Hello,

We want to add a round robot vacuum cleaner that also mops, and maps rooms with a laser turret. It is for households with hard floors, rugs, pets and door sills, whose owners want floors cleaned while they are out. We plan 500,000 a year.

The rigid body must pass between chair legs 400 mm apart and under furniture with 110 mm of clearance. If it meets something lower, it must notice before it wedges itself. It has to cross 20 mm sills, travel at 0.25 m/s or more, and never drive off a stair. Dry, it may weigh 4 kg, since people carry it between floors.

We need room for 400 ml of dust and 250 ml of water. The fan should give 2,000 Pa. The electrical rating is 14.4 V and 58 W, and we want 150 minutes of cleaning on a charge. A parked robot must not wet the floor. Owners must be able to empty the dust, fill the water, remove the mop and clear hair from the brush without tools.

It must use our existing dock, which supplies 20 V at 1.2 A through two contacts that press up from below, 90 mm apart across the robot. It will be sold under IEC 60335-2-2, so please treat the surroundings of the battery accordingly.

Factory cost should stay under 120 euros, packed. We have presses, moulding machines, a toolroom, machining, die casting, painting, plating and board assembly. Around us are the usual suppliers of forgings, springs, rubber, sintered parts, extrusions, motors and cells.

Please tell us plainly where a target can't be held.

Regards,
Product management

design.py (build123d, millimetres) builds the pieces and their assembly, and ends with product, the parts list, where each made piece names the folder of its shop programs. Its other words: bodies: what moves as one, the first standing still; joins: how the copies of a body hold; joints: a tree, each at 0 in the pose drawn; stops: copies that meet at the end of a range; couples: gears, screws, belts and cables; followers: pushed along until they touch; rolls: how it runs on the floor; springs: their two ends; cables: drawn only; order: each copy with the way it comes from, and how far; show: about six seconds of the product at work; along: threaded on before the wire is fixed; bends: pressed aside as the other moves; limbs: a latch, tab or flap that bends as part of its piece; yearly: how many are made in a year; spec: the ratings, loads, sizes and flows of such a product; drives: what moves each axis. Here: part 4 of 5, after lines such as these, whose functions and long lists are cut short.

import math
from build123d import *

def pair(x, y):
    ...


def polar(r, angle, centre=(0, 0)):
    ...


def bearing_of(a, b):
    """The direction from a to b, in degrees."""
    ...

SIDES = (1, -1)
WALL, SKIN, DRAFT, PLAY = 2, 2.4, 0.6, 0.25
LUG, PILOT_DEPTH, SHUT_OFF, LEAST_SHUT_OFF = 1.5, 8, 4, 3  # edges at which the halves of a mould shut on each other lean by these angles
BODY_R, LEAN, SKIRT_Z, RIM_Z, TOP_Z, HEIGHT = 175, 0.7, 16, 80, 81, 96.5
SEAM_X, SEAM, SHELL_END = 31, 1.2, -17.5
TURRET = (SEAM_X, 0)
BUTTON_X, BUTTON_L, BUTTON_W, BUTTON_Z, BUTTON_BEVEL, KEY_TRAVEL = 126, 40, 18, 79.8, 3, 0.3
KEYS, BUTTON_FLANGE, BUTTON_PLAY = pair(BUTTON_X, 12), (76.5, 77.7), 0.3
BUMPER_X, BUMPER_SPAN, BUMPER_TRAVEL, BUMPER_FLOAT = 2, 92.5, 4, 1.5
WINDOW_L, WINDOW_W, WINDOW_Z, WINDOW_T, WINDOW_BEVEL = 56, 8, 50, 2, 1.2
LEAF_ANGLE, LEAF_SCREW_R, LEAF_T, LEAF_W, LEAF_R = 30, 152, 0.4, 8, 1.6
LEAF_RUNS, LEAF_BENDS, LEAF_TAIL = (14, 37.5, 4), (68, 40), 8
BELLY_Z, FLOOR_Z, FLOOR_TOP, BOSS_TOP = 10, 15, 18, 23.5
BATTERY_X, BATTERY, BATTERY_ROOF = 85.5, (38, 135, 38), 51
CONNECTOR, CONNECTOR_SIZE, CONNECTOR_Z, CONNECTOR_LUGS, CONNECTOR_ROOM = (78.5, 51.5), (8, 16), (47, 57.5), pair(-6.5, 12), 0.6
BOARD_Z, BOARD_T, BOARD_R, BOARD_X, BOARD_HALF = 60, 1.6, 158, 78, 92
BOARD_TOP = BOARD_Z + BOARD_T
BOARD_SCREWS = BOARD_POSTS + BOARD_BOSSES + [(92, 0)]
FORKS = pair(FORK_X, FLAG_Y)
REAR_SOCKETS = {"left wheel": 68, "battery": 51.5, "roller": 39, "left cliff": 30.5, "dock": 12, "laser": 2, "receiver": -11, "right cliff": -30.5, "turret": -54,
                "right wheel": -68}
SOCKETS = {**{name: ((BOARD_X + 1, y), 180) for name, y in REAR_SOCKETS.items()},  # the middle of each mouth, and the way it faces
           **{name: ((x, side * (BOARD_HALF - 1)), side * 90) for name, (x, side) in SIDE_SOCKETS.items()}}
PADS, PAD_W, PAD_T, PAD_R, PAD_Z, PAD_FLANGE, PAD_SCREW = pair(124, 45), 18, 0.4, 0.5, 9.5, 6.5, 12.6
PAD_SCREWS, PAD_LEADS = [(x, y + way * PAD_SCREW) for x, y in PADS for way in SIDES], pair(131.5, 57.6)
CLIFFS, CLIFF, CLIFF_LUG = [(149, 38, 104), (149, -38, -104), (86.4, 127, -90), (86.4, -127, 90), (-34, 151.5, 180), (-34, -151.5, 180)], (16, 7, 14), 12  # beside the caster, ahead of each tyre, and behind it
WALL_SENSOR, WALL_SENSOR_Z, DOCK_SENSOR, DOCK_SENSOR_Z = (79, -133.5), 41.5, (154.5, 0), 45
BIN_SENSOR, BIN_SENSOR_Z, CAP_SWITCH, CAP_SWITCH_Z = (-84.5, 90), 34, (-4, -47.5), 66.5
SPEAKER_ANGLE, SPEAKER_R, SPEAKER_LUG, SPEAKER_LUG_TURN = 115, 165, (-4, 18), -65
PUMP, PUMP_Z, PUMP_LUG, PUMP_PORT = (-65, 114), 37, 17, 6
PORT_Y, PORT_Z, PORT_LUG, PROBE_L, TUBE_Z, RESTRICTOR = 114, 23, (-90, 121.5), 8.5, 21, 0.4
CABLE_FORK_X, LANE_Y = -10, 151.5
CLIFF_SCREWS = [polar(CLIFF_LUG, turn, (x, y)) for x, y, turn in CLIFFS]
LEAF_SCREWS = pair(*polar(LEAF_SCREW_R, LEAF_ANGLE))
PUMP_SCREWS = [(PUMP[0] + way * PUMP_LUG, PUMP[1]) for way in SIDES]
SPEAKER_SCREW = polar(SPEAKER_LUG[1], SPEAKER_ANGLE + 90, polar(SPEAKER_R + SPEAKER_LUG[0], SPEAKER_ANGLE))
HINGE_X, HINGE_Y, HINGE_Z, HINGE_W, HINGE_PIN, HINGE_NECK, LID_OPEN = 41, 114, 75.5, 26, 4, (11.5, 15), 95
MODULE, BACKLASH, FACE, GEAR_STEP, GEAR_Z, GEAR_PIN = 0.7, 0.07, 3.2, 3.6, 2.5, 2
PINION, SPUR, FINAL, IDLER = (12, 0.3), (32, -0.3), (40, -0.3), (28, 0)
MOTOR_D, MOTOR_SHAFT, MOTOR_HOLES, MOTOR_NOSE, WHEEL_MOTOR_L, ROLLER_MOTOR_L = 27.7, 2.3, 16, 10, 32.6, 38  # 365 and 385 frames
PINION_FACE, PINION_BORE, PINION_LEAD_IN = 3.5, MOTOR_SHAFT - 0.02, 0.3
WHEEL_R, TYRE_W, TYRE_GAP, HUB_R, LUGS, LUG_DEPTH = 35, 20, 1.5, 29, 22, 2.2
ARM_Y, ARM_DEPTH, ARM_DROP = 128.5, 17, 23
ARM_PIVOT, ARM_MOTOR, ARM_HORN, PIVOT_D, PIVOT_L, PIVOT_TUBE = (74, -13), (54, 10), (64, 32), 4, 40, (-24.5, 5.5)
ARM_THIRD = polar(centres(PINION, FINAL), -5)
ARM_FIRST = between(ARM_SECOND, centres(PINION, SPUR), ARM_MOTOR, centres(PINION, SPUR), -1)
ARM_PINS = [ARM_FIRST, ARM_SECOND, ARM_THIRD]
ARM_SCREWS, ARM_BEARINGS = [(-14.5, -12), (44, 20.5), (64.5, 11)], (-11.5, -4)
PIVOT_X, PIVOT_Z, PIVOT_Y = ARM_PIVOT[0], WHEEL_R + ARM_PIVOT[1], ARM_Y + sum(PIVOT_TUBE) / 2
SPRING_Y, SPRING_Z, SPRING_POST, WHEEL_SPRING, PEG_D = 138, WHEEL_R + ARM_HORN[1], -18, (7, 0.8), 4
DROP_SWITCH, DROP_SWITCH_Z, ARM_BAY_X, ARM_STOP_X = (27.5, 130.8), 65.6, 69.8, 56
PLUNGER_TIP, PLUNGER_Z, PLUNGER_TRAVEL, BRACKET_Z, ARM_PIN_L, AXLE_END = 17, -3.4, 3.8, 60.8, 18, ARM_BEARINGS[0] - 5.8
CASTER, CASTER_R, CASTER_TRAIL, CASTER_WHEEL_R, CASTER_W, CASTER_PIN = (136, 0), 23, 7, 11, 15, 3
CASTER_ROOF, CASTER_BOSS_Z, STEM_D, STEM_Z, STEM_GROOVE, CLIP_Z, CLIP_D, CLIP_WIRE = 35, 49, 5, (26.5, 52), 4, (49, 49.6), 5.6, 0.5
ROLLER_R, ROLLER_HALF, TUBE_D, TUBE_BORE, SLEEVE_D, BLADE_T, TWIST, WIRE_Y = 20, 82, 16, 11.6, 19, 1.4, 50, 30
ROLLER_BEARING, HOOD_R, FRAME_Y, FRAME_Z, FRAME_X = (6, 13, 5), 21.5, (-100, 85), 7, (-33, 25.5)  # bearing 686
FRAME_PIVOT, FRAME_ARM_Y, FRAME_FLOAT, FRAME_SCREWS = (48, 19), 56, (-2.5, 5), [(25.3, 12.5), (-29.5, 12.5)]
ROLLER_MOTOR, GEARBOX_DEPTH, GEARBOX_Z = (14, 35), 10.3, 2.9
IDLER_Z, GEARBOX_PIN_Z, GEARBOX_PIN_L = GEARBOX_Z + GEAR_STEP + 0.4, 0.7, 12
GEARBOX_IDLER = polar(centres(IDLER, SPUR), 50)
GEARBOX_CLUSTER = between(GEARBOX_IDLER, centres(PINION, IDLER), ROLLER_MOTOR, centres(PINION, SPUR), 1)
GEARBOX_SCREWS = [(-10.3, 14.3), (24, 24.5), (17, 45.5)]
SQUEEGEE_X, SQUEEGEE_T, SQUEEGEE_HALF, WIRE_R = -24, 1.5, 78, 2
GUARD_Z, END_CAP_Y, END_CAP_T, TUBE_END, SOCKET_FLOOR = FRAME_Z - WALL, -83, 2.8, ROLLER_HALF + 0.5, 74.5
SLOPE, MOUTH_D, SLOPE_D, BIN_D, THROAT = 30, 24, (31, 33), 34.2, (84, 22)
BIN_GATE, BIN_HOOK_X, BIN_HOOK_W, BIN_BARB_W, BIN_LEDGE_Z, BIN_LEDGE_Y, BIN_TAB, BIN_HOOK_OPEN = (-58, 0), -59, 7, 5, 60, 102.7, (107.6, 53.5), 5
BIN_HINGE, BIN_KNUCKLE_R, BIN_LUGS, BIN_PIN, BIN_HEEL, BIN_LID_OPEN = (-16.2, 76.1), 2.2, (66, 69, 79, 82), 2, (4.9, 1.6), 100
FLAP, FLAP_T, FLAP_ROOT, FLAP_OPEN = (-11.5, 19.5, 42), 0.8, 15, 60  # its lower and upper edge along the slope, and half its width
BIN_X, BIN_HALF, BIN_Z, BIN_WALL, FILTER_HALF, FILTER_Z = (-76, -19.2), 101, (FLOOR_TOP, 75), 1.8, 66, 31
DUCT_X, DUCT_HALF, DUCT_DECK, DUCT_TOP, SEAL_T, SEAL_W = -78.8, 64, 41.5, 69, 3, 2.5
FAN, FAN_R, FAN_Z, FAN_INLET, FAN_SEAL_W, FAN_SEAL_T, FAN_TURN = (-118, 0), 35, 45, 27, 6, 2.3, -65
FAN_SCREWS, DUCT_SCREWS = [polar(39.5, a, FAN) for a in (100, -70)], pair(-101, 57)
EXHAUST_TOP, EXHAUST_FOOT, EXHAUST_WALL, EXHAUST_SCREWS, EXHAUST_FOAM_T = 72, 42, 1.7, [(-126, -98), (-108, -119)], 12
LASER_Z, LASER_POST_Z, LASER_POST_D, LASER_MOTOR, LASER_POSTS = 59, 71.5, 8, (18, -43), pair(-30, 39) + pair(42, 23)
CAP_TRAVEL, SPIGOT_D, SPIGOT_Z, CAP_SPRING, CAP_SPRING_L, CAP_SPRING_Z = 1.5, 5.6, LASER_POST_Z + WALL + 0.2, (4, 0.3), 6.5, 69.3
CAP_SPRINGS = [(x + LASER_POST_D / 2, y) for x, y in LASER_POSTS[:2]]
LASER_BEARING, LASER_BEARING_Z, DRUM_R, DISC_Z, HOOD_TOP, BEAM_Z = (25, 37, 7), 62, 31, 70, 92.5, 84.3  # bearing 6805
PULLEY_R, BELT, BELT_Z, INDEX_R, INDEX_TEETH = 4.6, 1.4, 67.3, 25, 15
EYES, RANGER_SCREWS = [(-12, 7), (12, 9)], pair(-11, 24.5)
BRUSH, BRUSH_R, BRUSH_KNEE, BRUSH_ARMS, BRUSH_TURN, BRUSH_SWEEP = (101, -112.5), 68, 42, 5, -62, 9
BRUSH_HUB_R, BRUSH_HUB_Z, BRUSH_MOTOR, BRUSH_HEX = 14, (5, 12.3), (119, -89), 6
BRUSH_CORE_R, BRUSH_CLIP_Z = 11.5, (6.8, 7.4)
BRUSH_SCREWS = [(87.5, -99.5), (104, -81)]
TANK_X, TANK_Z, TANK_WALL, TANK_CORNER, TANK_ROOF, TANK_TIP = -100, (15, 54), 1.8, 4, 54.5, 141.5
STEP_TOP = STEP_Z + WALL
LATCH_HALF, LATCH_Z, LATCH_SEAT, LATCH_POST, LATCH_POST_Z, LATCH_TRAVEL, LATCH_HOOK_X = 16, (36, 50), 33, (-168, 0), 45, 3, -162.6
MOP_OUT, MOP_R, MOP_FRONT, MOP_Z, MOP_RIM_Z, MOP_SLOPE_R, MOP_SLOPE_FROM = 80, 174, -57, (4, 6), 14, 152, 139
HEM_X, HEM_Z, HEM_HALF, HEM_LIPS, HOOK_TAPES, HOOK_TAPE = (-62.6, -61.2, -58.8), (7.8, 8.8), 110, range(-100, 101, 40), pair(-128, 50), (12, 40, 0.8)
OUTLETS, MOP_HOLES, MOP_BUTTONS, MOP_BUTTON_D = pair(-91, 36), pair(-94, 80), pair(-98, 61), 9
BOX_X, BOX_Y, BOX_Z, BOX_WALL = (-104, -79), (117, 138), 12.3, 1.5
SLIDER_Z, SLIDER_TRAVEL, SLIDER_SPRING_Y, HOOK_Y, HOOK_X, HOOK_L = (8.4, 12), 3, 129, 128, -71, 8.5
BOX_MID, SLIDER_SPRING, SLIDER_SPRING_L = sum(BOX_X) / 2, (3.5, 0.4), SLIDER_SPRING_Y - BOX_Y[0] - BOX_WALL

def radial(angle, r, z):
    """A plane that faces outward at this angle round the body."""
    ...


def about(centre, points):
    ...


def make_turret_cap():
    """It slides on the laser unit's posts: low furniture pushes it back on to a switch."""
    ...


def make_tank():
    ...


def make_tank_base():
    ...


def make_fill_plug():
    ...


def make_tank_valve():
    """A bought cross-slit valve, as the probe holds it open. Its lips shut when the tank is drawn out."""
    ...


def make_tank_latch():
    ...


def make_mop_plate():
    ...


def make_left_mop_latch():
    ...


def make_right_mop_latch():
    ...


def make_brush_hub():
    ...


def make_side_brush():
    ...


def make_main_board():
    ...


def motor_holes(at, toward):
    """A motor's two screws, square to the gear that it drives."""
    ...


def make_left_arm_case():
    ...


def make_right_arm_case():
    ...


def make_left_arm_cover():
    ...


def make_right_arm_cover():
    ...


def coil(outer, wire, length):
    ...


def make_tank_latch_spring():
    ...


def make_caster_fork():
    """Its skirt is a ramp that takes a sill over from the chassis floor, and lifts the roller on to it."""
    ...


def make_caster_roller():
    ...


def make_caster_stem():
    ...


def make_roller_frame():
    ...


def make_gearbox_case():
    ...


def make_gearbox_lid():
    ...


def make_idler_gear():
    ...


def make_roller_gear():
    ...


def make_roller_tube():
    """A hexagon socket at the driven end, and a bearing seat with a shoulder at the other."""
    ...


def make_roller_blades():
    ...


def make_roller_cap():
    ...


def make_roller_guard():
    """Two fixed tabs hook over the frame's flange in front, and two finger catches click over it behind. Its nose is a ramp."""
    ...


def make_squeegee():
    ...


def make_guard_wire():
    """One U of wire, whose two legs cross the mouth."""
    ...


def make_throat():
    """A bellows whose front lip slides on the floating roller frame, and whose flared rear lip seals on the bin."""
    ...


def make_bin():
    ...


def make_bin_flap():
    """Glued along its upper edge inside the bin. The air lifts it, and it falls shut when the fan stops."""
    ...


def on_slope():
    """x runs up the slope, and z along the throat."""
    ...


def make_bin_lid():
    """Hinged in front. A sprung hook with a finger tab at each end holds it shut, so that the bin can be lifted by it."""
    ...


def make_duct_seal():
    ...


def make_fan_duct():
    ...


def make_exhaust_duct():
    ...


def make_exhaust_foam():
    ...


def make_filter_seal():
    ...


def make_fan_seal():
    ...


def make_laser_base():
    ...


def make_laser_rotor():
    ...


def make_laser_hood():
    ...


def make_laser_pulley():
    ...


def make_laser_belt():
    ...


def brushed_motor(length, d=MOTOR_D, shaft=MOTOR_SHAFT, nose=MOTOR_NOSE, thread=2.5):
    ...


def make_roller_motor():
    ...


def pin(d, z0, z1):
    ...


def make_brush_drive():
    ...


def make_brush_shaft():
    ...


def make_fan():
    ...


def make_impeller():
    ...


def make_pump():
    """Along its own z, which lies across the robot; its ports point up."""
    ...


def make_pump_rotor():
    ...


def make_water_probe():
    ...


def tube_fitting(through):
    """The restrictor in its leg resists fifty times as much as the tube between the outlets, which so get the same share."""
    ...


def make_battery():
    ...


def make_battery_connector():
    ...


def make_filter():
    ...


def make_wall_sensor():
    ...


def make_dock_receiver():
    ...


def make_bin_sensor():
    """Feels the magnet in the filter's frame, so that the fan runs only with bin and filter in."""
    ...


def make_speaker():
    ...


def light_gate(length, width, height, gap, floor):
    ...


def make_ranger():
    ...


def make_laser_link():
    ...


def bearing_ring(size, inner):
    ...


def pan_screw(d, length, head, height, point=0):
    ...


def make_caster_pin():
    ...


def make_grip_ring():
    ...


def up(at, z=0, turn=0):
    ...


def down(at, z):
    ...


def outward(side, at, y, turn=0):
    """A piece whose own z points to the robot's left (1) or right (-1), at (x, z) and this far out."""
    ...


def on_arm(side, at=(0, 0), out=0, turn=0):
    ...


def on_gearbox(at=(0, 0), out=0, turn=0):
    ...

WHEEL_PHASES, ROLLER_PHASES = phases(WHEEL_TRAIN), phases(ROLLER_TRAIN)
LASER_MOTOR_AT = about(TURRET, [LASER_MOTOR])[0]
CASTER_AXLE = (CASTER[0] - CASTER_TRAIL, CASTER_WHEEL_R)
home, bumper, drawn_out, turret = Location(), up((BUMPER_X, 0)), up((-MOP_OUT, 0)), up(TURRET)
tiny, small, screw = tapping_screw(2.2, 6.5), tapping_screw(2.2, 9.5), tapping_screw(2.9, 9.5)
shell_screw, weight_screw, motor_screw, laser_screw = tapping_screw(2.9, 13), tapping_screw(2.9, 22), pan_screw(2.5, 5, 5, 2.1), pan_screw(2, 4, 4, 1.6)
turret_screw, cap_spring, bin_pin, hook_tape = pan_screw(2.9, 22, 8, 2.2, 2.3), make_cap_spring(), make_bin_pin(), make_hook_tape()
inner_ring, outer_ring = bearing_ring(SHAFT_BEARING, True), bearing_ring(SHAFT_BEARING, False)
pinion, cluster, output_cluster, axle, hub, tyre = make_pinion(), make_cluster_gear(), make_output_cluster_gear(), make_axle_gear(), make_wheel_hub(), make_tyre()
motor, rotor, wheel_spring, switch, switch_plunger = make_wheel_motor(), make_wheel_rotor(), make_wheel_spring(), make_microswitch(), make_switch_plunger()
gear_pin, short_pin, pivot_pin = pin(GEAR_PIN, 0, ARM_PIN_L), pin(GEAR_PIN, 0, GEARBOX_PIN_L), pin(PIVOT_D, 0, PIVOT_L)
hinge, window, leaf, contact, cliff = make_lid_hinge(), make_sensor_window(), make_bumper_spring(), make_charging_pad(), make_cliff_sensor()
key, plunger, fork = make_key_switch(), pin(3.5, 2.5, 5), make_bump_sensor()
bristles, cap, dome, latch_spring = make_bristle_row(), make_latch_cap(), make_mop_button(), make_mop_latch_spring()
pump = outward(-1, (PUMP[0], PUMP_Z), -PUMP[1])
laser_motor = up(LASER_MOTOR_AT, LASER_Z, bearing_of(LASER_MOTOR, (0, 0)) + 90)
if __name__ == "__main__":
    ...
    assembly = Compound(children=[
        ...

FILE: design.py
        *[up(polar(LEAF_SCREW_R - LEAF_TAIL, side * LEAF_ANGLE), BOSS_TOP, side * LEAF_ANGLE) * leaf for side in SIDES],  # Bumper spring
        *[up(q, BOSS_TOP + LEAF_T) * tiny for q in LEAF_SCREWS],  # Spring screw

        on_arm(1) * make_left_arm_case(),  # Left arm case-1
        on_arm(-1) * make_right_arm_case(),  # Right arm case-1
        on_arm(1) * make_left_arm_cover(),  # Left arm cover-1
        on_arm(-1) * make_right_arm_cover(),  # Right arm cover-1
        *[on_arm(side, q, ARM_DEPTH + WALL) * small for side in SIDES for q in ARM_SCREWS],  # Arm screw
        *[on_arm(side, ARM_MOTOR, 0, bearing_of(ARM_MOTOR, ARM_FIRST) + 90) * motor for side in SIDES],  # Wheel motor
        *[on_arm(side, ARM_MOTOR) * rotor for side in SIDES],  # Wheel rotor
        *[on_arm(side, q, WALL) * motor_screw for side in SIDES for q in motor_holes(ARM_MOTOR, ARM_FIRST)],  # Wheel motor screw
        *[on_arm(side, ARM_MOTOR, GEAR_Z, WHEEL_PHASES[0]) * pinion for side in SIDES],  # Wheel pinion
        *[on_arm(side, q) * gear_pin for side in SIDES for q in ARM_PINS],  # Gear pin
        *[on_arm(side, q, GEAR_Z + k * GEAR_STEP, WHEEL_PHASES[k + 1]) * cluster for side in SIDES for k, q in enumerate(ARM_PINS[:2])],  # Cluster gear
        *[on_arm(side, ARM_THIRD, GEAR_Z + 2 * GEAR_STEP, WHEEL_PHASES[3]) * output_cluster for side in SIDES],  # Output cluster gear
        *[on_arm(side) * axle for side in SIDES],  # Axle gear
        *[on_arm(side, out=y) * inner_ring for side in SIDES for y in ARM_BEARINGS],  # Axle bearing inner
        *[on_arm(side, out=y) * outer_ring for side in SIDES for y in ARM_BEARINGS],  # Axle bearing outer
        *[on_arm(side) * hub for side in SIDES],  # Wheel hub
        *[on_arm(side) * tyre for side in SIDES],  # Tyre
        *[on_arm(side) * down((0, 0), 2.5 - TYRE_GAP - TYRE_W) * screw for side in SIDES],  # Wheel screw
        *[outward(side, (PIVOT_X, PIVOT_Z), PIVOT_Y - PIVOT_L / 2) * pivot_pin for side in SIDES],  # Pivot pin
        *[radial(0, SPRING_POST - PEG_D / 2, SPRING_Z).location * up((side * SPRING_Y, 0)) * wheel_spring for side in SIDES],  # Wheel spring
        *[up(q, DROP_SWITCH_Z) * switch for q in pair(*DROP_SWITCH)],  # Drop switch
        *[up(q, DROP_SWITCH_Z) * switch_plunger for q in pair(*DROP_SWITCH)],  # Drop plunger
        *[up(q, DROP_SWITCH_Z + LUG) * tiny for q in pair(*DROP_SWITCH)],  # Switch screw

        up(CASTER) * make_caster_fork(),  # Caster fork-1
        up(CASTER) * make_caster_stem(),  # Caster stem-1
        up(CASTER, sum(CLIP_Z) / 2) * make_grip_ring(),  # Caster clip-1
        outward(1, CASTER_AXLE, 0) * make_caster_roller(),  # Caster roller-1
        outward(1, CASTER_AXLE, -10) * make_caster_pin(),  # Caster pin-1

        home * make_roller_frame(),  # Roller frame-1
        on_gearbox() * make_gearbox_case(),  # Gearbox case-1
        on_gearbox() * make_gearbox_lid(),  # Gearbox lid-1
        *[outward(1, q, FRAME_Y[1] + WALL) * small for q in FRAME_SCREWS],  # Frame screw
        *[on_gearbox(q, GEARBOX_DEPTH + WALL) * small for q in GEARBOX_SCREWS],  # Gearbox screw
        on_gearbox(ROLLER_MOTOR, 0, bearing_of(ROLLER_MOTOR, GEARBOX_CLUSTER) + 90) * make_roller_motor(),  # Roller motor-1
        on_gearbox(ROLLER_MOTOR) * pin(MOTOR_SHAFT, -ROLLER_MOTOR_L, GEARBOX_Z + PINION_FACE),  # Roller rotor-1
        *[on_gearbox(q, WALL) * motor_screw for q in motor_holes(ROLLER_MOTOR, GEARBOX_CLUSTER)],  # Roller motor screw
        on_gearbox(ROLLER_MOTOR, GEARBOX_Z, ROLLER_PHASES[0]) * pinion,  # Roller pinion-1
        on_gearbox(GEARBOX_CLUSTER, GEARBOX_Z, ROLLER_PHASES[1]) * cluster,  # Roller cluster gear-1
        on_gearbox(GEARBOX_IDLER, IDLER_Z, ROLLER_PHASES[2]) * make_idler_gear(),  # Idler gear-1
        *[on_gearbox(q, GEARBOX_PIN_Z) * short_pin for q in (GEARBOX_CLUSTER, GEARBOX_IDLER)],  # Gearbox pin
        on_gearbox() * make_roller_gear(),  # Roller gear-1
        on_gearbox(out=1) * inner_ring,  # Drive bearing inner-1
        on_gearbox(out=1) * outer_ring,  # Drive bearing outer-1
        outward(1, (0, ROLLER_R), 0) * make_roller_tube(),  # Roller tube-1
        outward(1, (0, ROLLER_R), 0) * make_roller_blades(),  # Roller blades-1
        *[outward(1, (0, ROLLER_R), 0, a) * bristles for a in (90, 270)],  # Bristle row
        outward(1, (0, ROLLER_R), -ROLLER_HALF) * bearing_ring(ROLLER_BEARING, True),  # Roller bearing inner-1
        outward(1, (0, ROLLER_R), -ROLLER_HALF) * bearing_ring(ROLLER_BEARING, False),  # Roller bearing outer-1
        outward(-1, (0, 0), -END_CAP_Y) * make_roller_cap(),  # Roller cap-1
        home * make_roller_guard(),  # Roller guard-1
        outward(-1, (SQUEEGEE_X, 0), 0) * make_squeegee(),  # Squeegee-1
        home * make_guard_wire(),  # Guard wire-1

        up(BRUSH) * make_brush_drive(),  # Brush drive-1
        up(BRUSH, 0, BRUSH_TURN) * make_brush_shaft(),  # Brush shaft-1
        *[up(q, BOSS_TOP + LUG) * tiny for q in BRUSH_SCREWS],  # Brush drive screw
        up(BRUSH, 0, BRUSH_TURN) * make_brush_hub(),  # Brush hub-1
        up(BRUSH, 0, BRUSH_TURN) * make_side_brush(),  # Side brush-1
        up(BRUSH, sum(BRUSH_CLIP_Z) / 2) * make_grip_ring(),  # Brush clip-1

        on_slope() * make_throat(),  # Throat-1
        home * make_bin(),  # Bin-1
        home * make_bin_lid(),  # Bin lid-1
        *[outward(side, BIN_HINGE, BIN_LUGS[0]) * bin_pin for side in SIDES],  # Bin pin
        home * make_bin_flap(),  # Bin flap-1
        home * make_filter(),  # Filter-1
        radial(0, DUCT_X, 0).location * make_filter_seal(),  # Filter seal-1
        up((0, 0), STEP_TOP) * make_duct_seal(),  # Duct seal-1
        home * make_fan_duct(),  # Fan duct-1
        *[up(q, DUCT_DECK + WALL) * screw for q in DUCT_SCREWS],  # Duct screw
        up(FAN, DUCT_DECK + WALL) * make_fan_seal(),  # Fan seal-1
        up(FAN, FAN_Z) * make_fan(),  # Fan-1
        up(FAN, FAN_Z) * make_impeller(),  # Impeller-1
        *[up(q, FAN_Z + LUG) * shell_screw for q in FAN_SCREWS],  # Fan screw
        up((0, 0), STEP_TOP) * make_exhaust_foam(),  # Exhaust foam-1
        home * make_exhaust_duct(),  # Exhaust duct-1
        *[up(q, EXHAUST_TOP) * tiny for q in EXHAUST_SCREWS],  # Exhaust screw

        turret * make_laser_base(),  # Laser base-1
        turret * make_laser_link(),  # Laser link-1
        turret * up((-INDEX_R, 0), LASER_Z, 90) * light_gate(4, 7, 9, 2.6, 4.4),  # Index sensor-1
        up(TURRET, LASER_BEARING_Z) * bearing_ring(LASER_BEARING, True),  # Laser bearing inner-1
        up(TURRET, LASER_BEARING_Z) * bearing_ring(LASER_BEARING, False),  # Laser bearing outer-1
        turret * make_laser_rotor(),  # Laser rotor-1
        up(TURRET, DISC_Z - 3) * coil(16, 5.5, 3),  # Rotor coil-1
        turret * make_ranger(),  # Ranger-1
        *[turret * up(q, DISC_Z + WALL + 5 + LUG) * tiny for q in RANGER_SCREWS],  # Ranger screw
        turret * make_laser_hood(),  # Laser hood-1
        laser_motor * brushed_motor(12.5, 24.4, 2, 6, 2),  # Laser motor-1
        laser_motor * pin(2, -12.5, BELT_Z + 2 - LASER_Z),  # Laser motor shaft-1
        *[turret * up(q, LASER_Z + WALL) * laser_screw for q in motor_holes(LASER_MOTOR, (0, 0))],  # Laser motor screw
        up(LASER_MOTOR_AT) * make_laser_pulley(),  # Laser pulley-1
        up(TURRET, BELT_Z) * make_laser_belt(),  # Laser belt-1
        turret * make_turret_cap(),  # Turret cap-1
        *[turret * up(q, SPIGOT_Z) * turret_screw for q in LASER_POSTS],  # Turret screw
        *[radial(0, SEAM_X + x, CAP_SPRING_Z).location * up((y, 0)) * cap_spring for x, y in CAP_SPRINGS],  # Cap spring
        up(CAP_SWITCH, CAP_SWITCH_Z) * switch,  # Cap switch-1
        up(CAP_SWITCH, CAP_SWITCH_Z) * switch_plunger,  # Cap plunger-1
        up(CAP_SWITCH, CAP_SWITCH_Z + LUG) * tiny,  # Cap switch screw-1

        up((BATTERY_X, 0), BELLY_Z + WALL) * make_battery(),  # Battery-1
        home * make_battery_connector(),  # Battery connector-1
        *[up(q, CONNECTOR_Z[1] + LUG) * tiny for q in about(CONNECTOR, CONNECTOR_LUGS)],  # Connector screw
        up((0, 0), BOARD_Z) * make_main_board(),  # Main board-1
        *[up(q, BOARD_TOP) * screw for q in BOARD_SCREWS],  # Board screw
        *[up(q, BOARD_TOP) * key for q in KEYS],  # Key switch
        *[up(q, BOARD_TOP) * plunger for q in KEYS],  # Key plunger
        *[up(q, BOARD_TOP) * fork for q in FORKS],  # Bump sensor
        *[up(q, FLOOR_Z - PAD_T, 90) * contact for q in PADS],  # Charging pad
        *[down(q, FLOOR_Z - PAD_T) * tiny for q in PAD_SCREWS],  # Pad screw
        *[up(q, BOSS_TOP, turn) * cliff for q, (_, _, turn) in zip(CLIFF_SCREWS, CLIFFS)],  # Cliff sensor
        *[up(q, BOSS_TOP + LUG) * tiny for q in CLIFF_SCREWS],  # Cliff screw
        up(WALL_SENSOR, WALL_SENSOR_Z, -90) * make_wall_sensor(),  # Wall sensor-1
        up(WALL_SENSOR, WALL_SENSOR_Z + LUG) * tiny,  # Wall sensor screw-1
        up(DOCK_SENSOR, DOCK_SENSOR_Z) * make_dock_receiver(),  # Dock receiver-1
        up(DOCK_SENSOR, DOCK_SENSOR_Z + LUG) * tiny,  # Receiver screw-1
        up(BIN_SENSOR, BIN_SENSOR_Z, -90) * make_bin_sensor(),  # Bin sensor-1
        up(BIN_SENSOR, BIN_SENSOR_Z + LUG) * tiny,  # Bin sensor screw-1
        up(polar(SPEAKER_R, SPEAKER_ANGLE), BOSS_TOP, SPEAKER_ANGLE) * make_speaker(),  # Speaker-1
        up(SPEAKER_SCREW, BOSS_TOP + LUG) * tiny,  # Speaker screw-1

        pump * make_pump(),  # Pump-1
        pump * make_pump_rotor(),  # Pump rotor-1
        *[up(q, BOSS_TOP + LUG) * tiny for q in PUMP_SCREWS + [PORT_LUG]],  # Pump screw
        up((0, PORT_Y)) * make_water_probe(),  # Water probe-1
        up(OUTLETS[0], TUBE_Z) * tube_fitting(True),  # Outlet tee-1
        up(OUTLETS[1], TUBE_Z) * tube_fitting(False),  # Outlet elbow-1
        home * make_tank(),  # Tank-1
        home * make_tank_base(),  # Tank base-1
        home * make_fill_plug(),  # Fill plug-1
        Location((TANK_X - 0.07, PORT_Y, PORT_Z), (0, 90, 0)) * make_tank_valve(),  # Tank valve-1
        home * make_tank_latch(),  # Tank latch-1
        up(LATCH_POST, LATCH_SEAT) * make_tank_latch_spring(),  # Tank latch spring-1
        up(LATCH_POST, LATCH_POST_Z) * pan_screw(2.2, 6.5, 6, 1.8, 1.8),  # Latch screw-1
        drawn_out * make_mop_plate(),  # Mop plate-1
        *[drawn_out * up((BOX_MID, 0), 0, a) * cap for a in (0, 180)],  # Latch cap
        *[drawn_out * up(q) * dome for q in MOP_BUTTONS],  # Mop button
        *[drawn_out * up(q, MOP_Z[0] - HOOK_TAPE[2]) * hook_tape for q in HOOK_TAPES],  # Hook tape
        drawn_out * make_left_mop_latch(),  # Left mop latch-1
        drawn_out * make_right_mop_latch(),  # Right mop latch-1
        *[drawn_out * outward(side, (BOX_MID, sum(SLIDER_Z) / 2), BOX_Y[0] + BOX_WALL) * latch_spring for side in SIDES],  # Mop latch spring
    ])


def copies(name, *numbers):
    """copies("Screw", 4) is Screw-1 to Screw-4; copies("Screw", 4, 6) is Screw-4 to Screw-6."""
    return [f"{name}-{k}" for k in range(numbers[0] if len(numbers) > 1 else 1, numbers[-1] + 1)]


def one(*names):
    return [f"{name}-1" for name in names]


def made(material, finish, *names, **words):
    return {name: {"folder": name.lower().replace(" ", "_"), "material": material, "finish": finish, **words} for name in names}


def bought(what, *names, **words):
    return {name: {"bought": what, **words} for name in names}


def tapped(d, pitch, *points):
    return [{"male": False, "d": d, "pitch": pitch, "from": [x, 0, 0], "to": [x, 0, -4]} for x in points]


def put(names, way=None, travel=None, **words):
    return {"put": [names] if isinstance(names, str) else names, **({"from": list(way), "travel": travel} if way else {}), **words}


def joint(name, kind, on, at, axis, moves=None, **words):
    return {"name": name, "type": kind, "on": on, "moves": moves or name, "at": list(at), "axis": list(axis), **words}


def mesh(follower, driver, ratio, *between):
    return {"follows": follower, "drive": driver, "ratio": ratio, "between": list(between)}


RED, DARK, YELLOW, BLUE = "red plastic", "black rubber", "yellow plastic", "blue plastic"
GREY, BLACK, WHITE, CLEAR = "#47474a plastic", "#1c1c1e plastic", "#e8e6df plastic", "clear"
X, Y, Z, BACK, RIGHT, BELOW = (1, 0, 0), (0, 1, 0), (0, 0, 1), (-1, 0, 0), (0, -1, 0), (0, 0, -1)
STAGE, LAST_STAGE = SPUR[0] / PINION[0], FINAL[0] / PINION[0]
MOTOR_THREADS = tapped(2.5, 0.45, MOTOR_HOLES / 2, -MOTOR_HOLES / 2)


def wheel_module(n, hand, side):
    """The entries of one wheel module: n is its copy number."""
    arm, wheel, rotor, feeler, way, inward = f"{hand} arm", f"{hand} wheel", f"{hand} rotor", f"{hand} drop switch", (0, side, 0), (0, -side, 0)
    case, cover, plate = one(*(f"{hand.title()} {name}" for name in ("arm case", "arm cover", "wheel plate")))
    motor, shaft, pinion, axle, hub, tyre, screw, pivot, spring, switch, plunger = (f"{name}-{n}" for name in (
        "Wheel motor", "Wheel rotor", "Wheel pinion", "Axle gear", "Wheel hub", "Tyre", "Wheel screw", "Pivot pin", "Wheel spring", "Drop switch", "Drop plunger"))
    pins, screws = (copies(name, 3 * n - 2, 3 * n) for name in ("Gear pin", "Arm screw"))
    gears = copies("Cluster gear", 2 * n - 1, 2 * n) + copies("Output cluster gear", n, n)
    inners, outers, motor_screws = (copies(name, 2 * n - 1, 2 * n) for name in ("Axle bearing inner", "Axle bearing outer", "Wheel motor screw"))
    stages, at = [f"{hand} gear {k}" for k in (1, 2, 3)], lambda q: (q[0], side * ARM_Y, WHEEL_R + q[1])
    return {
        "bodies": {arm: [case, cover, motor, *pins, *screws, *outers, *motor_screws], wheel: [axle, hub, tyre, screw, *inners], rotor: [shaft, pinion], feeler: [plunger],
                   **{stage: [gear] for stage, gear in zip(stages, gears)}},
        # A pinion is pressed on with the far end of the shaft on an anvil, so that the motor's bearings carry none of the force.
        "joins": [[q, case, "press"] for q in pins + outers] + [[pinion, shaft, "press"], [tyre, hub, "overmould"]],
        "joints": [joint(arm, "hinge", "chassis", at(ARM_PIVOT), Y, range=[-ARM_DROP, 0], holds_by="load", lifted=True),  # the robot's weight holds it up against its spring
                   joint(wheel, "hinge", arm, at((0, 0)), Y),
                   joint(rotor, "hinge", arm, at(ARM_MOTOR), Y), *(joint(stage, "hinge", arm, at(q), Y) for stage, q in zip(stages, ARM_PINS)),
                   joint(feeler, "slide", "chassis", (DROP_SWITCH[0] + PLUNGER_TIP, side * DROP_SWITCH[1], DROP_SWITCH_Z + PLUNGER_Z), X, range=[-PLUNGER_TRAVEL, 0])],
        "followers": [{"joint": feeler, "between": [plunger, case], "toward": 1}],
        "stops": [{"joint": arm, "at": 0, "between": [case, "Chassis-1"]}, {"joint": arm, "at": -ARM_DROP, "between": [case, plate]}],
        "couples": [mesh(stages[2], wheel, -LAST_STAGE, gears[2], axle), mesh(stages[1], stages[2], -STAGE, gears[1], gears[2]),
                    mesh(stages[0], stages[1], -STAGE, gears[0], gears[1]), mesh(rotor, stages[0], -STAGE, pinion, gears[0])],
        "springs": [{"copy": spring, "from": ["chassis", [SPRING_POST - PEG_D / 2, side * SPRING_Y, SPRING_Z]], "to": [arm, [ARM_HORN[0] + PEG_D / 2, side * SPRING_Y, SPRING_Z]]}],
        "drives": [{"joint": wheel, "by": [motor, shaft], "rated": 0.2, "peak": 0.7, "speed": 500}],  # 63:1; the peak is the driver's current limit, and a 20 mm sill asks 0.54
        "order": [{"group": f"{hand} motor", "steps": [put([motor, shaft]), put(pinion, way, 10)]},
                  {"group": f"{hand} wheel", "steps": [put(hub), put(tyre, way, 25)]},
                  {"group": f"{hand} module", "steps": [
                      put(case), put([inners[0], outers[0]], inward, 10), put([inners[1], outers[1]], way, 30), put(f"@{hand} motor", inward, 15), put(motor_screws, way, 25),
                      put(pins, way, 22), *(put(gear, way, 22) for gear in gears), put(axle, way, 40), put(cover, way, 15), put(screws, way, 12),
                      put(f"@{hand} wheel", inward, 25), put(screw, inward, 12), put(pivot, way, 45)]},
                  put(f"@{hand} module", BELOW, 70)],
        "once held": [put(spring, Z, 20), put([switch, plunger], Z, 25)],
    }


WHEELS = [wheel_module(1, "left", 1), wheel_module(2, "right", -1)]
ROLLER_CORE = one("Roller tube", "Roller blades", "Roller bearing outer") + copies("Bristle row", 2)


def wheels(word):
    return [entry for module in WHEELS for entry in module[word]]


def turret_axis(at):
    return (*at, BELT_Z)


def gearbox_axis(at):
    return (at[0], FRAME_Y[1], ROLLER_R + at[1])

def cable(d, finish, *corners, on="chassis", end=None):
    """A cable along these corners, each rounded to three diameters. end: the body that its last point is on."""
    points = [Vector(q) for q in corners]
    ways = [(b - a).normalized() for a, b in zip(points, points[1:])]
    through = [(points[0], ways[0])]
    for corner, before, after in zip(points[1:], ways, ways[1:]):
        leg = 3.1 * d * math.tan(math.radians(before.get_angle(after)) / 2)
        through += [q for q in ((corner - before * leg, before), (corner + after * leg, after)) if (q[0] - through[-1][0]).length > 1]
    through = [q for q in through if (q[0] - points[-1]).length > 1] + [(points[-1], ways[-1])]
    bodies = [on] * (len(through) - 1) + [end or on]
    return {"d": d, "finish": finish, "through": [[body, *([round(v, 2) for v in vector] for vector in q)] for body, q in zip(bodies, through)]}


def leads(d, *corners):
    """A red and a black lead that run side by side."""
    return [cable(d, colour, *(Vector(q) + Vector(1, 1, 1) * (side * 0.36 * d) for q in corners)) for colour, side in zip((RED, DARK), SIDES)]


def plug(name, out, aside=0):
    """The first two corners of a cable: its socket's mouth, and a point this far out."""
    at, facing = SOCKETS[name]
    at = polar(aside, facing + 90, at)
    return (*at, PLUG_Z), (*polar(out, facing, at), PLUG_Z)


def under_board(name, z, aside=0):
    """Out of a socket in the rear edge, and down."""
    mouth, out = plug(name, 7, aside)
    return mouth, out, (*out[:2], z)


def along_wheel(side, z, x):
    """Back along the outside of a wheel housing at this height, as far as x."""
    return (86, side * (LANE_Y - 11), z), (ARM_BAY_X, side * LANE_Y, z), (x, side * LANE_Y, z)


PLUG_Z, BATTERY_PLUG_Z, LOW_Z, CLIFF_TOP = BOARD_TOP + 2.6, BOARD_TOP + 4.2, BATTERY_ROOF + 4.4, FLOOR_Z + 0.8 + CLIFF[2]
ENCODER = polar(12, bearing_of(ARM_FIRST, ARM_MOTOR), (ARM_MOTOR[0], WHEEL_R + ARM_MOTOR[1]))
ENCODER_Y, TERMINAL_Y = ARM_Y - WHEEL_MOTOR_L - 3.3, FRAME_Y[1] - ROLLER_MOTOR_L - 1.2
TERMINALS = [polar(way * 10, bearing_of(GEARBOX_CLUSTER, ROLLER_MOTOR), (ROLLER_MOTOR[0], ROLLER_R + ROLLER_MOTOR[1])) for way in SIDES]
MAGNET, PORT_TOP, INLET = polar(SPEAKER_R - 1.5, SPEAKER_ANGLE), PUMP_Z + 17, polar(SLOPE_D[0], 180 - SLOPE, (0, ROLLER_R))
FLAP_HINGE = polar(FLAP_ROOT, 90 - SLOPE, polar(BIN_D + BIN_WALL + FLAP_T / 2, 180 - SLOPE, (0, ROLLER_R)))

# Rails. Pack: 14.4 V, 4 A in work and 7.5 A with every motor at its limit. It plugs straight into a connector in its pocket's roof,
#   whose leads, 18 AWG for the poles and one for the thermistor, run to a 10 A VH socket, an 8 A fuse and the main switch.
#   Main switch: a P-channel transistor that the power key turns on and the controller holds on. Off, the pack gives 20 microamperes.
#   Dock: 20 V 1.2 A on the two pads. A BQ24650 charges the pack at 1 A to 16.8 V, by its own shunt and the thermistor, and wakes a flat one.
#   5 V 2 A and 3.3 V 2 A: step-down converters, fed through a diode each from the main switch and from the dock.
#   Navigation: a core module (processor, memory, flash; 5 V 3 W) with serial lines to the laser head, the controller and the radio.
# Wheels: a DRV8870 bridge each, limited to 0.85 A; motor and Hall encoder share one six-core cable, with slack for the arm's drop.
# Roller: a DRV8870 bridge, limited to 2.2 A, on a 3 A XH socket. Side brush (0.8 A at stall): 14.4 V, an AO3400A low-side switch and a shunt.
# Fan: 14.4 V 2.2 A to its own driver, on two twin leads: plus with PWM in, minus with speed out.
# Pump and laser motor: 5 V, a low-side switch each. The laser head takes a switched 5 V through the link's coils and answers by light.
# Cliff, wall, dock, bin and bump sensors, drop and cap switches and keys: 3.3 V, to inputs of the controller. Speaker: 5 V bridge amplifier.
# No joint has a brake, and there is no stop button: a key or a dropped wheel makes the controller turn every driver off, and all are off in reset.
CABLES = [
    *(cable(d, colour, *((x, CONNECTOR[1] + y, BATTERY_PLUG_Z) for x in (BOARD_X + 1, BOARD_X - 12)),
            *((x, CONNECTOR[1] + y, BATTERY_ROOF + 3) for x in (BOARD_X - 12, CONNECTOR[0] - CONNECTOR_SIZE[0] / 2)))
      for d, colour, y in ((1.8, RED, 4), (1.2, YELLOW, 0), (1.8, DARK, -4))),
    *(cable(1, colour, *under_board("dock", LOW_Z + 2, -side), (104, REAR_SOCKETS["dock"] + side, LOW_Z + 2), (*lead, LOW_Z + 2), (*lead, FLOOR_Z))
      for colour, side, lead in zip((RED, DARK), SIDES, PAD_LEADS)),
    *(cable(2.4, YELLOW, *plug(f"{hand} wheel", 18), (ENCODER[0] + 3, side * ENCODER_Y, PLUG_Z + 5), (ENCODER[0], side * ENCODER_Y, ENCODER[1]), end=f"{hand} arm")
      for hand, side in zip(("left", "right"), SIDES)),
    *(cable(1.3, colour, *plug("roller", 12, aside), (42, TERMINAL_Y, z), (x, TERMINAL_Y, z), (x, TERMINAL_Y, low), end="roller frame")
      for colour, aside, z, (x, low) in zip((RED, DARK), (-1, 1), (68, 70.2), TERMINALS)),
    *leads(1, *plug("brush", 21), (BRUSH_MOTOR[0] - 5, BRUSH_MOTOR[1] - 23, 50), (*polar(12.2, 255, BRUSH_MOTOR), 50)),
    *leads(1.4, *plug("fan", 20), *along_wheel(-1, 68, -26), (-43, -135, 68), (-97, -112, 69), (-97, -36, 70), (FAN[0], -26, 70), (FAN[0], -13, 70)),
    *leads(0.9, *plug("pump", 20), *along_wheel(1, 68, -26), (-43, 135, 68), (PUMP[0], 135, 68), (PUMP[0], 135, PUMP_Z + 5)),
    *leads(0.9, *plug("speaker", 20), *along_wheel(1, 65, -54), (*MAGNET, 65), (*MAGNET, BOSS_TOP + 21)),
    *(cable(1.4, BLUE, *plug(f"{hand} side", 13, side * 2), (x, y, 60), (x, y, CLIFF_TOP)) for hand, side, (x, y, _) in zip(("left", "right"), SIDES, CLIFFS[2:])),
    *(cable(1.4, BLUE, *plug(f"{hand} side", 20, side * -5), *along_wheel(side, 59, x), (x, y, CLIFF_TOP)) for hand, side, (x, y, _) in zip(("left", "right"), SIDES, CLIFFS[4:])),
    cable(1.4, YELLOW, *plug("left side", 17, -2.5), *along_wheel(1, 62, -24), (-41, 132, 62), (BIN_SENSOR[0], 128, 60),
          *((BIN_SENSOR[0], BIN_SENSOR[1] - 12, z) for z in (60, BIN_SENSOR_Z + 8))),
    cable(1.2, DARK, *plug("turret", 12), (58, -61, PLUG_Z), (CAP_SWITCH[0] + 8, -61, PLUG_Z), (CAP_SWITCH[0] + 8, CAP_SWITCH[1] - 2.9, PLUG_Z)),
    *(cable(1.2, DARK, *plug(f"{hand} side", 15), *along_wheel(side, 72, 35), (35, side * DROP_SWITCH[1], 72), (35, side * DROP_SWITCH[1], DROP_SWITCH_Z + LUG))
      for hand, side in zip(("left", "right"), SIDES)),
    cable(1.4, YELLOW, *plug("right side", 18, 2.5), (100, -130, 63), (WALL_SENSOR[0] + 3, WALL_SENSOR[1] - 5.8, 61), (WALL_SENSOR[0] + 3, WALL_SENSOR[1] - 5.8, WALL_SENSOR_Z + 13)),
    *(cable(1.4, BLUE, *under_board(f"{hand} cliff", LOW_Z), (110, math.copysign(REAR_SOCKETS["left cliff"], y), LOW_Z), (x, y, LOW_Z), (x, y, CLIFF_TOP))
      for hand, (x, y, _) in zip(("left", "right"), CLIFFS)),
    cable(1.4, YELLOW, *under_board("receiver", LOW_Z), (120, REAR_SOCKETS["receiver"], LOW_Z), (DOCK_SENSOR[0] + 4, -7, LOW_Z - 1.5)),
    cable(1.4, BLUE, *under_board("laser", LOW_Z - 1.2, -2), (TURRET[0] + 14, 4, LOW_Z - 1.2), (TURRET[0] + 9, 4, LASER_Z - 1.2)),
    *leads(0.8, *under_board("laser", LOW_Z, 2), (60, 0, LOW_Z), (*polar(12.2, 65, LASER_MOTOR_AT), LOW_Z - 3)),
    *leads(0.8, (TURRET[0] - INDEX_R, 0, LASER_Z), (TURRET[0] - INDEX_R, 0, 53.5), (TURRET[0] - 13, 0, 53.5), (TURRET[0] - 13, 0, LASER_Z - 1.2)),
    *(cable(0.8, colour, (TURRET[0], side * 2.05, DISC_Z - 1), (TURRET[0], side * 2.05, DISC_Z + WALL + 5), on="laser") for colour, side in zip((RED, DARK), SIDES)),
    # Silicone tubes 4 x 2: from the tank's probe to the pump, on to the tee, and across to the elbow
    cable(4, CLEAR, (PORT_LUG[0], PORT_Y, PORT_Z + 10), (PORT_LUG[0], PORT_Y, 71), (PUMP[0] + PUMP_PORT, PUMP[1], 71), (PUMP[0] + PUMP_PORT, PUMP[1], PORT_TOP)),
    cable(4, CLEAR, (PUMP[0] - PUMP_PORT, PUMP[1], PORT_TOP), (PUMP[0] - PUMP_PORT, PUMP[1], 66.5), (OUTLETS[0][0] - 1.2, 100.5, 66.5), (OUTLETS[0][0], 100.5, TUBE_Z),
          (OUTLETS[0][0], OUTLETS[0][1] + 7, TUBE_Z)),
    cable(4, CLEAR, (OUTLETS[0][0], OUTLETS[0][1] - 7, TUBE_Z), (OUTLETS[1][0], OUTLETS[1][1] + 7, TUBE_Z)),
]

product = {
    "name": "Robot vacuum and mop with laser turret",
    "yearly": 500000,
    "pieces": {
        **made("ABS", GREY, "Upper shell", "Front cover", "Lid", "Bumper"),
        **made("PC-ABS", GREY, "Turret cap"),
        **made("ABS V0", BLACK, "Chassis", "Bottom cover"),
        **made("ABS", BLACK, "Mop tray", "Bumper strip", "Lid hinge", "Wheel hub", "Roller frame", "Roller guard", "Roller tube", "Brush hub"),
        **made("ABS", CLEAR, "Tank", "Tank base", "Bin", "Bin lid", "Fan duct", "Exhaust duct"),
        **made("PC", CLEAR, "Mop plate", "Latch cap"),
        **made("PC", "#77777b plastic", "Button"),
        **made("PC", "#101012 plastic", "Sensor window"),
        **made("PA6-GF30", BLACK, "Left arm case", "Right arm case", "Left arm cover", "Right arm cover", "Gearbox case", "Gearbox lid", "Laser base", "Laser rotor", "Laser hood",
               "Left wheel plate", "Right wheel plate", "Output cluster gear", "Axle gear"),
        **made("acetal (POM)", WHITE, "Cluster gear", "Idler gear", "Roller gear", "Roller cap", "Laser pulley", "Caster roller"),
        **made("acetal (POM)", BLACK, "Caster fork", "Left mop latch", "Right mop latch", "Tank latch"),
        "Roller cluster gear": made("acetal (POM)", WHITE, "Cluster gear")["Cluster gear"],
        **{name: made("brass C360", "brass", "Pinion")["Pinion"] for name in ("Wheel pinion", "Roller pinion")},
        **made("TPE", BLACK, "Tyre", "Side brush", "Squeegee"),
        **made("TPE", "#d2452a plastic", "Roller blades"),
        **made("silicone", "#8b8b8f plastic", "Mop button", "Fill plug", "Throat"),
        **made("foam", BLACK, "Filter seal", "Fan seal", "Duct seal", "Exhaust foam"),
        **made("rubber EPDM", DARK, "Bin flap"),
        **made("mild steel S235", "zinc steel", "Counterweight"),
        **made("stainless spring steel 301", "stainless steel", "Bumper spring", flexible=True),
        **made("spring steel", "steel", "Wheel spring"),
        **made("stainless steel 304", "stainless steel", "Mop latch spring", "Tank latch spring", "Cap spring", "Guard wire"),
        **made("cold-heading steel C10C", "zinc steel", "Caster stem"),
        **made("brass C260", "nickel", "Charging pad"),
        **made("FR4", "green", "Main board"),
        **bought("TAPPING 2.2x6.5", "Spring screw", "Switch screw", "Brush drive screw", "Ranger screw", "Pad screw", "Cliff screw", "Receiver screw",
                 "Speaker screw", "Pump screw", "Exhaust screw", "Connector screw", "Wall sensor screw", "Bin sensor screw", "Cap switch screw"),
        **bought("TAPPING 2.2x9.5", "Cover screw", "Strip screw", "Arm screw", "Frame screw", "Gearbox screw", "Ear screw"),
        **bought("TAPPING 2.9x9.5", "Bottom screw", "Tray screw", "Wheel screw", "Duct screw", "Board screw", "Plate screw"),
        **bought("flange-head thread-forming screw 2.2 x 6.5", "Latch screw", finish="stainless steel", material="stainless steel 304", grams=0.4,
                 threads=[{"male": True, "d": 2.2, "pitch": -0.8, "from": [0, 0, 0], "to": [0, 0, -6.5]}]),
        **bought("TAPPING 2.9x13", "Shell screw", "Fan screw"),
        **bought("TAPPING 2.9x22", "Weight screw"),
        **bought("flange-head thread-forming screw 2.9 x 22", "Turret screw", finish="zinc steel", material="cold-heading steel C10C", grams=1.5,
                 threads=[{"male": True, "d": 2.9, "pitch": -1.3, "from": [0, 0, 0], "to": [0, 0, -22]}]),
        **bought("ISO7045 M2.5x5", "Wheel motor screw", "Roller motor screw"),  # with a locking patch
        **bought("ISO7045 M2x4", "Laser motor screw"),  # with a locking patch
        **bought("ISO2338 2x18", "Gear pin"),
        **bought("ISO2338 2x12", "Gearbox pin"),
        **bought("grooved pin ISO 8745 2 x 16", "Bin pin", finish="stainless steel", material="stainless steel 304", grams=0.4),
        **bought("grooved pin ISO 8740 3 x 20", "Caster pin", finish="stainless steel", material="stainless steel 304", grams=1.1),
        **bought("ISO2338 4x40", "Pivot pin"),
        **bought("round-wire grip ring 5.6 x 0.5 for a caster's stem", "Caster clip", "Brush clip", finish="steel", material="spring steel", grams=0.02, flexible=True),
        **bought("BEARING 688", "Axle bearing inner", "Axle bearing outer", "Drive bearing inner", "Drive bearing outer"),
        **bought("BEARING 686", "Roller bearing inner", "Roller bearing outer"),
        **bought("BEARING 6805", "Laser bearing inner", "Laser bearing outer"),
        **bought("DC motor 365, 14.4 V 4 W, with Hall encoder", "Wheel motor", finish="zinc steel", grams=66, threads=MOTOR_THREADS),
        **bought("DC motor 365, 14.4 V 4 W, with Hall encoder", "Wheel rotor", finish="steel", grams=4),
        **bought("DC motor 385, 14.4 V 12 W", "Roller motor", finish="zinc steel", grams=80, threads=MOTOR_THREADS),
        **bought("DC motor 385, 14.4 V 12 W", "Roller rotor", finish="steel", grams=1.4),
        **bought("DC motor 300 with knurled shaft, 5 V 0.4 W", "Laser motor", finish="zinc steel", grams=21, threads=tapped(2, 0.4, MOTOR_HOLES / 2, -MOTOR_HOLES / 2)),
        **bought("DC motor 300 with knurled shaft, 5 V 0.4 W", "Laser motor shaft", finish="steel", grams=0.5),
        **bought("DC gear motor 30:1, 14.4 V 2 W, shaft grooved for a grip ring", "Brush drive", finish=BLACK, grams=58),
        **bought("DC gear motor 30:1, 14.4 V 2 W, shaft grooved for a grip ring", "Brush shaft", finish=WHITE, grams=4),
        **bought("blower with brushless motor and driver, 14.4 V 32 W, 2000 Pa", "Fan", finish=BLACK, grams=130),
        **bought("blower with brushless motor and driver, 14.4 V 32 W, 2000 Pa", "Impeller", finish=WHITE, grams=30),
        **bought("peristaltic pump with gear motor, 5 V 0.5 W", "Pump", finish=WHITE, grams=22),
        **bought("peristaltic pump with gear motor, 5 V 0.5 W", "Pump rotor", finish=WHITE, grams=3),
        **bought("lithium-ion pack 4S2P, 14.4 V 5.2 Ah, with protection board and thermistor", "Battery", finish="#2a63b8 plastic", grams=400),
        **bought("five-way blade connector for a battery, 10 A, with leads", "Battery connector", finish=BLACK, grams=4),
        **bought("laser triangulation module with signal processor, 5 V 1 W", "Ranger", finish=BLACK, grams=32),
        **bought("inductive power and optical data link, fixed board, 5 V 1.5 W", "Laser link", finish="green", grams=7),
        **bought("inductive power and optical data link, turning coil", "Rotor coil", finish="copper", grams=3),
        **bought("slotted optical switch, 3.3 V", "Index sensor", "Bump sensor", finish=BLACK, grams=0.5),
        **bought("infrared cliff sensor, 3.3 V", "Cliff sensor", finish=BLACK, grams=3),
        **bought("infrared wall sensor, 3.3 V", "Wall sensor", finish=BLACK, grams=3),
        **bought("infrared dock receiver, 3.3 V", "Dock receiver", finish=BLACK, grams=3),
        **bought("Hall switch with lug, 3.3 V", "Bin sensor", finish=BLACK, grams=1.5),
        **bought("microswitch with lug, 30 V 0.1 A", "Drop switch", "Cap switch", finish=BLACK, grams=1),
        **bought("microswitch with lug, 30 V 0.1 A", "Drop plunger", "Cap plunger", finish=RED, grams=0.1),
        **bought("tactile switch 6 x 6 x 5, 24 V 50 mA", "Key switch", "Key plunger", finish=BLACK, grams=0.2),
        **bought("speaker 30 mm, 8 ohm 1 W", "Speaker", finish=BLACK, grams=12),
        **bought("washable pleated filter E11, with a magnet in its frame", "Filter", finish=WHITE, grams=24),
        **bought("nylon bristle strip", "Bristle row", finish=BLACK, material="PA6", grams=4),
        **bought("self-adhesive low-profile nylon hook tape 12 x 40", "Hook tape", finish=CLEAR, material="PA6", grams=0.2),
        **bought("square rubber belt 1.4 x 210, stretched 7%", "Laser belt", finish="black rubber", material="rubber", grams=0.6),
        **bought("self-sealing cross-slit valve for a 3 mm probe and a 7 mm hole", "Tank valve", finish="#8b8b8f plastic", material="silicone", grams=0.3),
        **bought("tank probe with 3 mm barb", "Water probe", finish=WHITE, material="acetal (POM)", grams=1),
        **bought("barbed tee 3 mm with a 0.4 restrictor", "Outlet tee", finish=WHITE, material="acetal (POM)", grams=0.3),
        **bought("barbed elbow 3 mm with a 0.4 restrictor", "Outlet elbow", finish=WHITE, material="acetal (POM)", grams=0.3),
    },
    "bodies": {
        "chassis": one("Chassis"),
        **WHEELS[0]["bodies"], **WHEELS[1]["bodies"],
        "caster": one("Caster fork", "Caster stem", "Caster clip", "Caster pin"),
        "caster roller": one("Caster roller"),
        "roller frame": one("Roller frame", "Gearbox case", "Gearbox lid", "Roller motor", "Drive bearing outer", "Roller bearing inner", "Roller cap", "Roller guard", "Guard wire", "Squeegee")
        + copies("Frame screw", 2) + copies("Gearbox screw", 3) + copies("Roller motor screw", 2) + copies("Gearbox pin", 2),
        "roller": ROLLER_CORE + one("Roller gear", "Drive bearing inner"),
        "idler": one("Idler gear"),
        "roller cluster": one("Roller cluster gear"),
        "roller rotor": one("Roller rotor", "Roller pinion"),
        "side brush": one("Side brush", "Brush hub", "Brush shaft", "Brush clip"),
        "fan": one("Impeller"),
        "pump": one("Pump rotor"),
        "laser": one("Laser rotor", "Laser bearing outer", "Rotor coil", "Ranger", "Laser hood") + copies("Ranger screw", 2),
        "laser motor": one("Laser motor shaft", "Laser pulley"),
        "bumper": one("Bumper", "Bumper strip") + copies("Strip screw", 6) + copies("Sensor window", 2),
        "button": one("Button") + copies("Key plunger", 2),
        "lid": one("Lid") + copies("Lid hinge", 2),
        "turret cap": one("Turret cap"),
        "cap switch": one("Cap plunger"),
        "bin": one("Bin", "Filter", "Bin flap") + copies("Bin pin", 2),
        "bin lid": one("Bin lid"),
        "tank": one("Tank", "Tank base", "Fill plug", "Tank valve", "Tank latch spring", "Latch screw"),
        "tank latch": one("Tank latch"),
        "mop plate": one("Mop plate") + copies("Latch cap", 2) + copies("Mop button", 2) + copies("Mop latch spring", 2) + copies("Hook tape", 2),
        "left mop latch": one("Left mop latch"),
        "right mop latch": one("Right mop latch"),
    },
    "joins": [
        *wheels("joins"),
        *([q, "Lid-1", "weld"] for q in copies("Lid hinge", 2)),
        *([q, "Bumper-1", "weld"] for q in copies("Sensor window", 2)),
        ["Caster stem-1", "Caster fork-1", "press"], ["Caster pin-1", "Caster fork-1", "press"], ["Caster clip-1", "Caster stem-1", "snap"],
        *([q, "Gearbox case-1", "press"] for q in copies("Gearbox pin", 2) + one("Drive bearing outer")),
        ["Roller pinion-1", "Roller rotor-1", "press"], ["Roller blades-1", "Roller tube-1", "overmould"], ["Side brush-1", "Brush hub-1", "overmould"],
        ["Brush clip-1", "Brush shaft-1", "snap"], ["Brush hub-1", "Brush clip-1", "snap"],
        ["Roller bearing outer-1", "Roller tube-1", "press"], ["Roller bearing inner-1", "Roller cap-1", "press"],
        *([q, "Roller blades-1", "weld"] for q in copies("Bristle row", 2)),
        ["Roller guard-1", "Roller frame-1", "snap"],
        ["Roller guard-1", "Guard wire-1", "overmould"], ["Squeegee-1", "Roller guard-1", "snap"],
        ["Throat-1", "Chassis-1", "snap"], ["Filter seal-1", "Fan duct-1", "glue"], ["Fan seal-1", "Fan duct-1", "glue"], ["Duct seal-1", "Chassis-1", "glue"],
        ["Exhaust foam-1", "Chassis-1", "glue"], ["Bin flap-1", "Bin-1", "glue"], *([q, "Bin-1", "press"] for q in copies("Bin pin", 2)),
        *([q, "Laser base-1", "glue"] for q in one("Laser link", "Index sensor", "Laser bearing inner")),
        *([q, "Laser rotor-1", "glue"] for q in one("Laser bearing outer", "Rotor coil")),
        ["Laser hood-1", "Laser rotor-1", "weld"], ["Laser pulley-1", "Laser motor shaft-1", "press"],
        *([q, "Main board-1", "solder"] for q in copies("Key switch", 2) + copies("Bump sensor", 2)),
        *([q, "Mop tray-1", "press"] for q in one("Outlet tee", "Outlet elbow")),
        ["Tank base-1", "Tank-1", "weld"], ["Fill plug-1", "Tank-1", "press"], ["Tank valve-1", "Tank-1", "snap"],
        *([q, "Mop plate-1", "weld"] for q in copies("Latch cap", 2)),
        *([q, "Mop plate-1", "snap"] for q in copies("Mop button", 2)),
        *([q, "Mop plate-1", "glue"] for q in copies("Hook tape", 2)),
    ],
    "joints": [
        *wheels("joints"),
        joint("caster", "hinge", "chassis", (*CASTER, CASTER_ROOF), Z),
        joint("caster roller", "hinge", "caster", (CASTER_AXLE[0], 0, CASTER_AXLE[1]), Y),
        joint("roller frame", "hinge", "chassis", (FRAME_PIVOT[0], 0, FRAME_PIVOT[1]), Y, range=list(FRAME_FLOAT), holds_by="load", lifted=True),  # it rides on the floor
        joint("roller", "hinge", "roller frame", gearbox_axis((0, 0)), Y),
        joint("idler", "hinge", "roller frame", gearbox_axis(GEARBOX_IDLER), Y),
        joint("roller cluster", "hinge", "roller frame", gearbox_axis(GEARBOX_CLUSTER), Y),
        joint("roller rotor", "hinge", "roller frame", gearbox_axis(ROLLER_MOTOR), Y),
        joint("side brush", "hinge", "chassis", (*BRUSH, FLOOR_Z), Z),
        joint("fan", "hinge", "chassis", (*FAN, FAN_Z), Z),
        joint("pump", "hinge", "chassis", (*PUMP, PUMP_Z), Y),
        joint("laser", "hinge", "chassis", turret_axis(TURRET), Z),
        joint("laser motor", "hinge", "chassis", turret_axis(LASER_MOTOR_AT), Z),
        joint("bumper", "slide", "chassis", (BODY_R, 0, WINDOW_Z), X, range=[-BUMPER_TRAVEL, 0]),
        joint("turret cap", "slide", "chassis", (*TURRET, LASER_POST_Z), X, range=[-CAP_TRAVEL, 0]),
        joint("cap switch", "slide", "chassis", (CAP_SWITCH[0] + PLUNGER_TIP, CAP_SWITCH[1], CAP_SWITCH_Z + PLUNGER_Z), X, range=[-PLUNGER_TRAVEL, 0]),
        joint("button", "slide", "chassis", (BUTTON_X, 0, BUTTON_Z), Z, range=[-KEY_TRAVEL, BUTTON_PLAY]),
        joint("lid", "hinge", "chassis", (HINGE_X, 0, HINGE_Z), Y, range=[0, LID_OPEN], holds_by="hand"),
        joint("bin", "slide", "chassis", (sum(BIN_X) / 2, 0, BIN_Z[1]), Z, range=[0, 70], after={"lid": LID_OPEN}, comes_out=True,
              holds_by=["Filter seal-1", "Bin-1"]),
        joint("bin lid", "hinge", "bin", (BIN_HINGE[0], 0, BIN_HINGE[1]), Y, range=[0, BIN_LID_OPEN], holds_by="hand",
              after={"lid": LID_OPEN, "bin": 70, "left bin hook": BIN_HOOK_OPEN, "right bin hook": BIN_HOOK_OPEN}),
        joint("tank", "slide", "chassis", (TANK_X, 0, TANK_Z[0]), X, range=[-80, 0], after={"tank latch": -LATCH_TRAVEL}, comes_out=True),
        joint("tank latch", "slide", "tank", (*LATCH_POST, LATCH_POST_Z), Z, range=[-LATCH_TRAVEL, 0]),
        joint("mop plate", "slide", "chassis", (BOX_MID, 0, BOX_Z), X, range=[0, MOP_OUT], after={"left mop latch": SLIDER_TRAVEL, "right mop latch": SLIDER_TRAVEL}, comes_out=True, holds_by="hand"),
        joint("left mop latch", "slide", "mop plate", (BOX_MID - MOP_OUT, HOOK_Y, SLIDER_Z[0]), RIGHT, range=[0, SLIDER_TRAVEL]),
        joint("right mop latch", "slide", "mop plate", (BOX_MID - MOP_OUT, -HOOK_Y, SLIDER_Z[0]), Y, range=[0, SLIDER_TRAVEL]),
    ],
    "limbs": [
        *({"name": f"{hand} bin hook", "of": "Bin lid-1", "box": [[BIN_HOOK_X + way * (BIN_HOOK_W + 1), y, z]
                                                                  for way, y, z in zip((-1, 1), sorted((side * BIN_HALF, side * 110)), (50, BIN_Z[1] - 0.1))],
           "at": [BIN_HOOK_X, side * (BIN_LEDGE_Y + 1), BIN_Z[1]], "axis": [side, 0, 0], "range": [0, BIN_HOOK_OPEN]} for hand, side in zip(("left", "right"), SIDES)),
        {"name": "bin flap", "of": "Bin flap-1", "box": [[BIN_X[0], -BIN_HALF, BIN_Z[0]], [BIN_X[1], BIN_HALF, FLAP_HINGE[1]]],
         "at": [FLAP_HINGE[0], 0, FLAP_HINGE[1]], "axis": list(Y), "range": [0, FLAP_OPEN]},
    ],
    "stops": [
        *wheels("stops"),
        {"joint": "roller frame", "at": FRAME_FLOAT[0], "between": ["Roller frame-1", "Left wheel plate-1"]},
        {"joint": "roller frame", "at": FRAME_FLOAT[1], "between": ["Roller frame-1", "Chassis-1"]},
        *({"joint": "bumper", "at": at, "between": ["Bumper strip-1", "Chassis-1"]} for at in (0, -BUMPER_TRAVEL)),
        *({"joint": "turret cap", "at": at, "between": ["Turret cap-1", "Laser base-1"]} for at in (0, -CAP_TRAVEL)),
        {"joint": "lid", "at": 0, "between": ["Lid-1", "Upper shell-1"]},
        {"joint": "lid", "at": LID_OPEN, "between": ["Lid hinge-1", "Front cover-1"]},
        {"joint": "bin", "at": 0, "between": ["Bin-1", "Chassis-1"]},
        *({"joint": "bin lid", "at": at, "between": ["Bin lid-1", "Bin-1"]} for at in (0, BIN_LID_OPEN)),
        {"joint": "mop plate", "at": MOP_OUT, "between": ["Mop plate-1", "Mop tray-1"]},
    ],
    "couples": [
        *wheels("couples"),
        mesh("idler", "roller", -SPUR[0] / IDLER[0], "Idler gear-1", "Roller gear-1"),
        mesh("roller cluster", "idler", -IDLER[0] / PINION[0], "Roller cluster gear-1", "Idler gear-1"),
        mesh("roller rotor", "roller cluster", -STAGE, "Roller pinion-1", "Roller cluster gear-1"),
        {"follows": "laser motor", "drive": "laser", "between": ["Laser pulley-1", "Laser rotor-1"], "belt": "Laser belt-1"},
    ],
    "followers": [*wheels("followers"), {"joint": "cap switch", "between": ["Cap plunger-1", "Turret cap-1"], "toward": 1}],
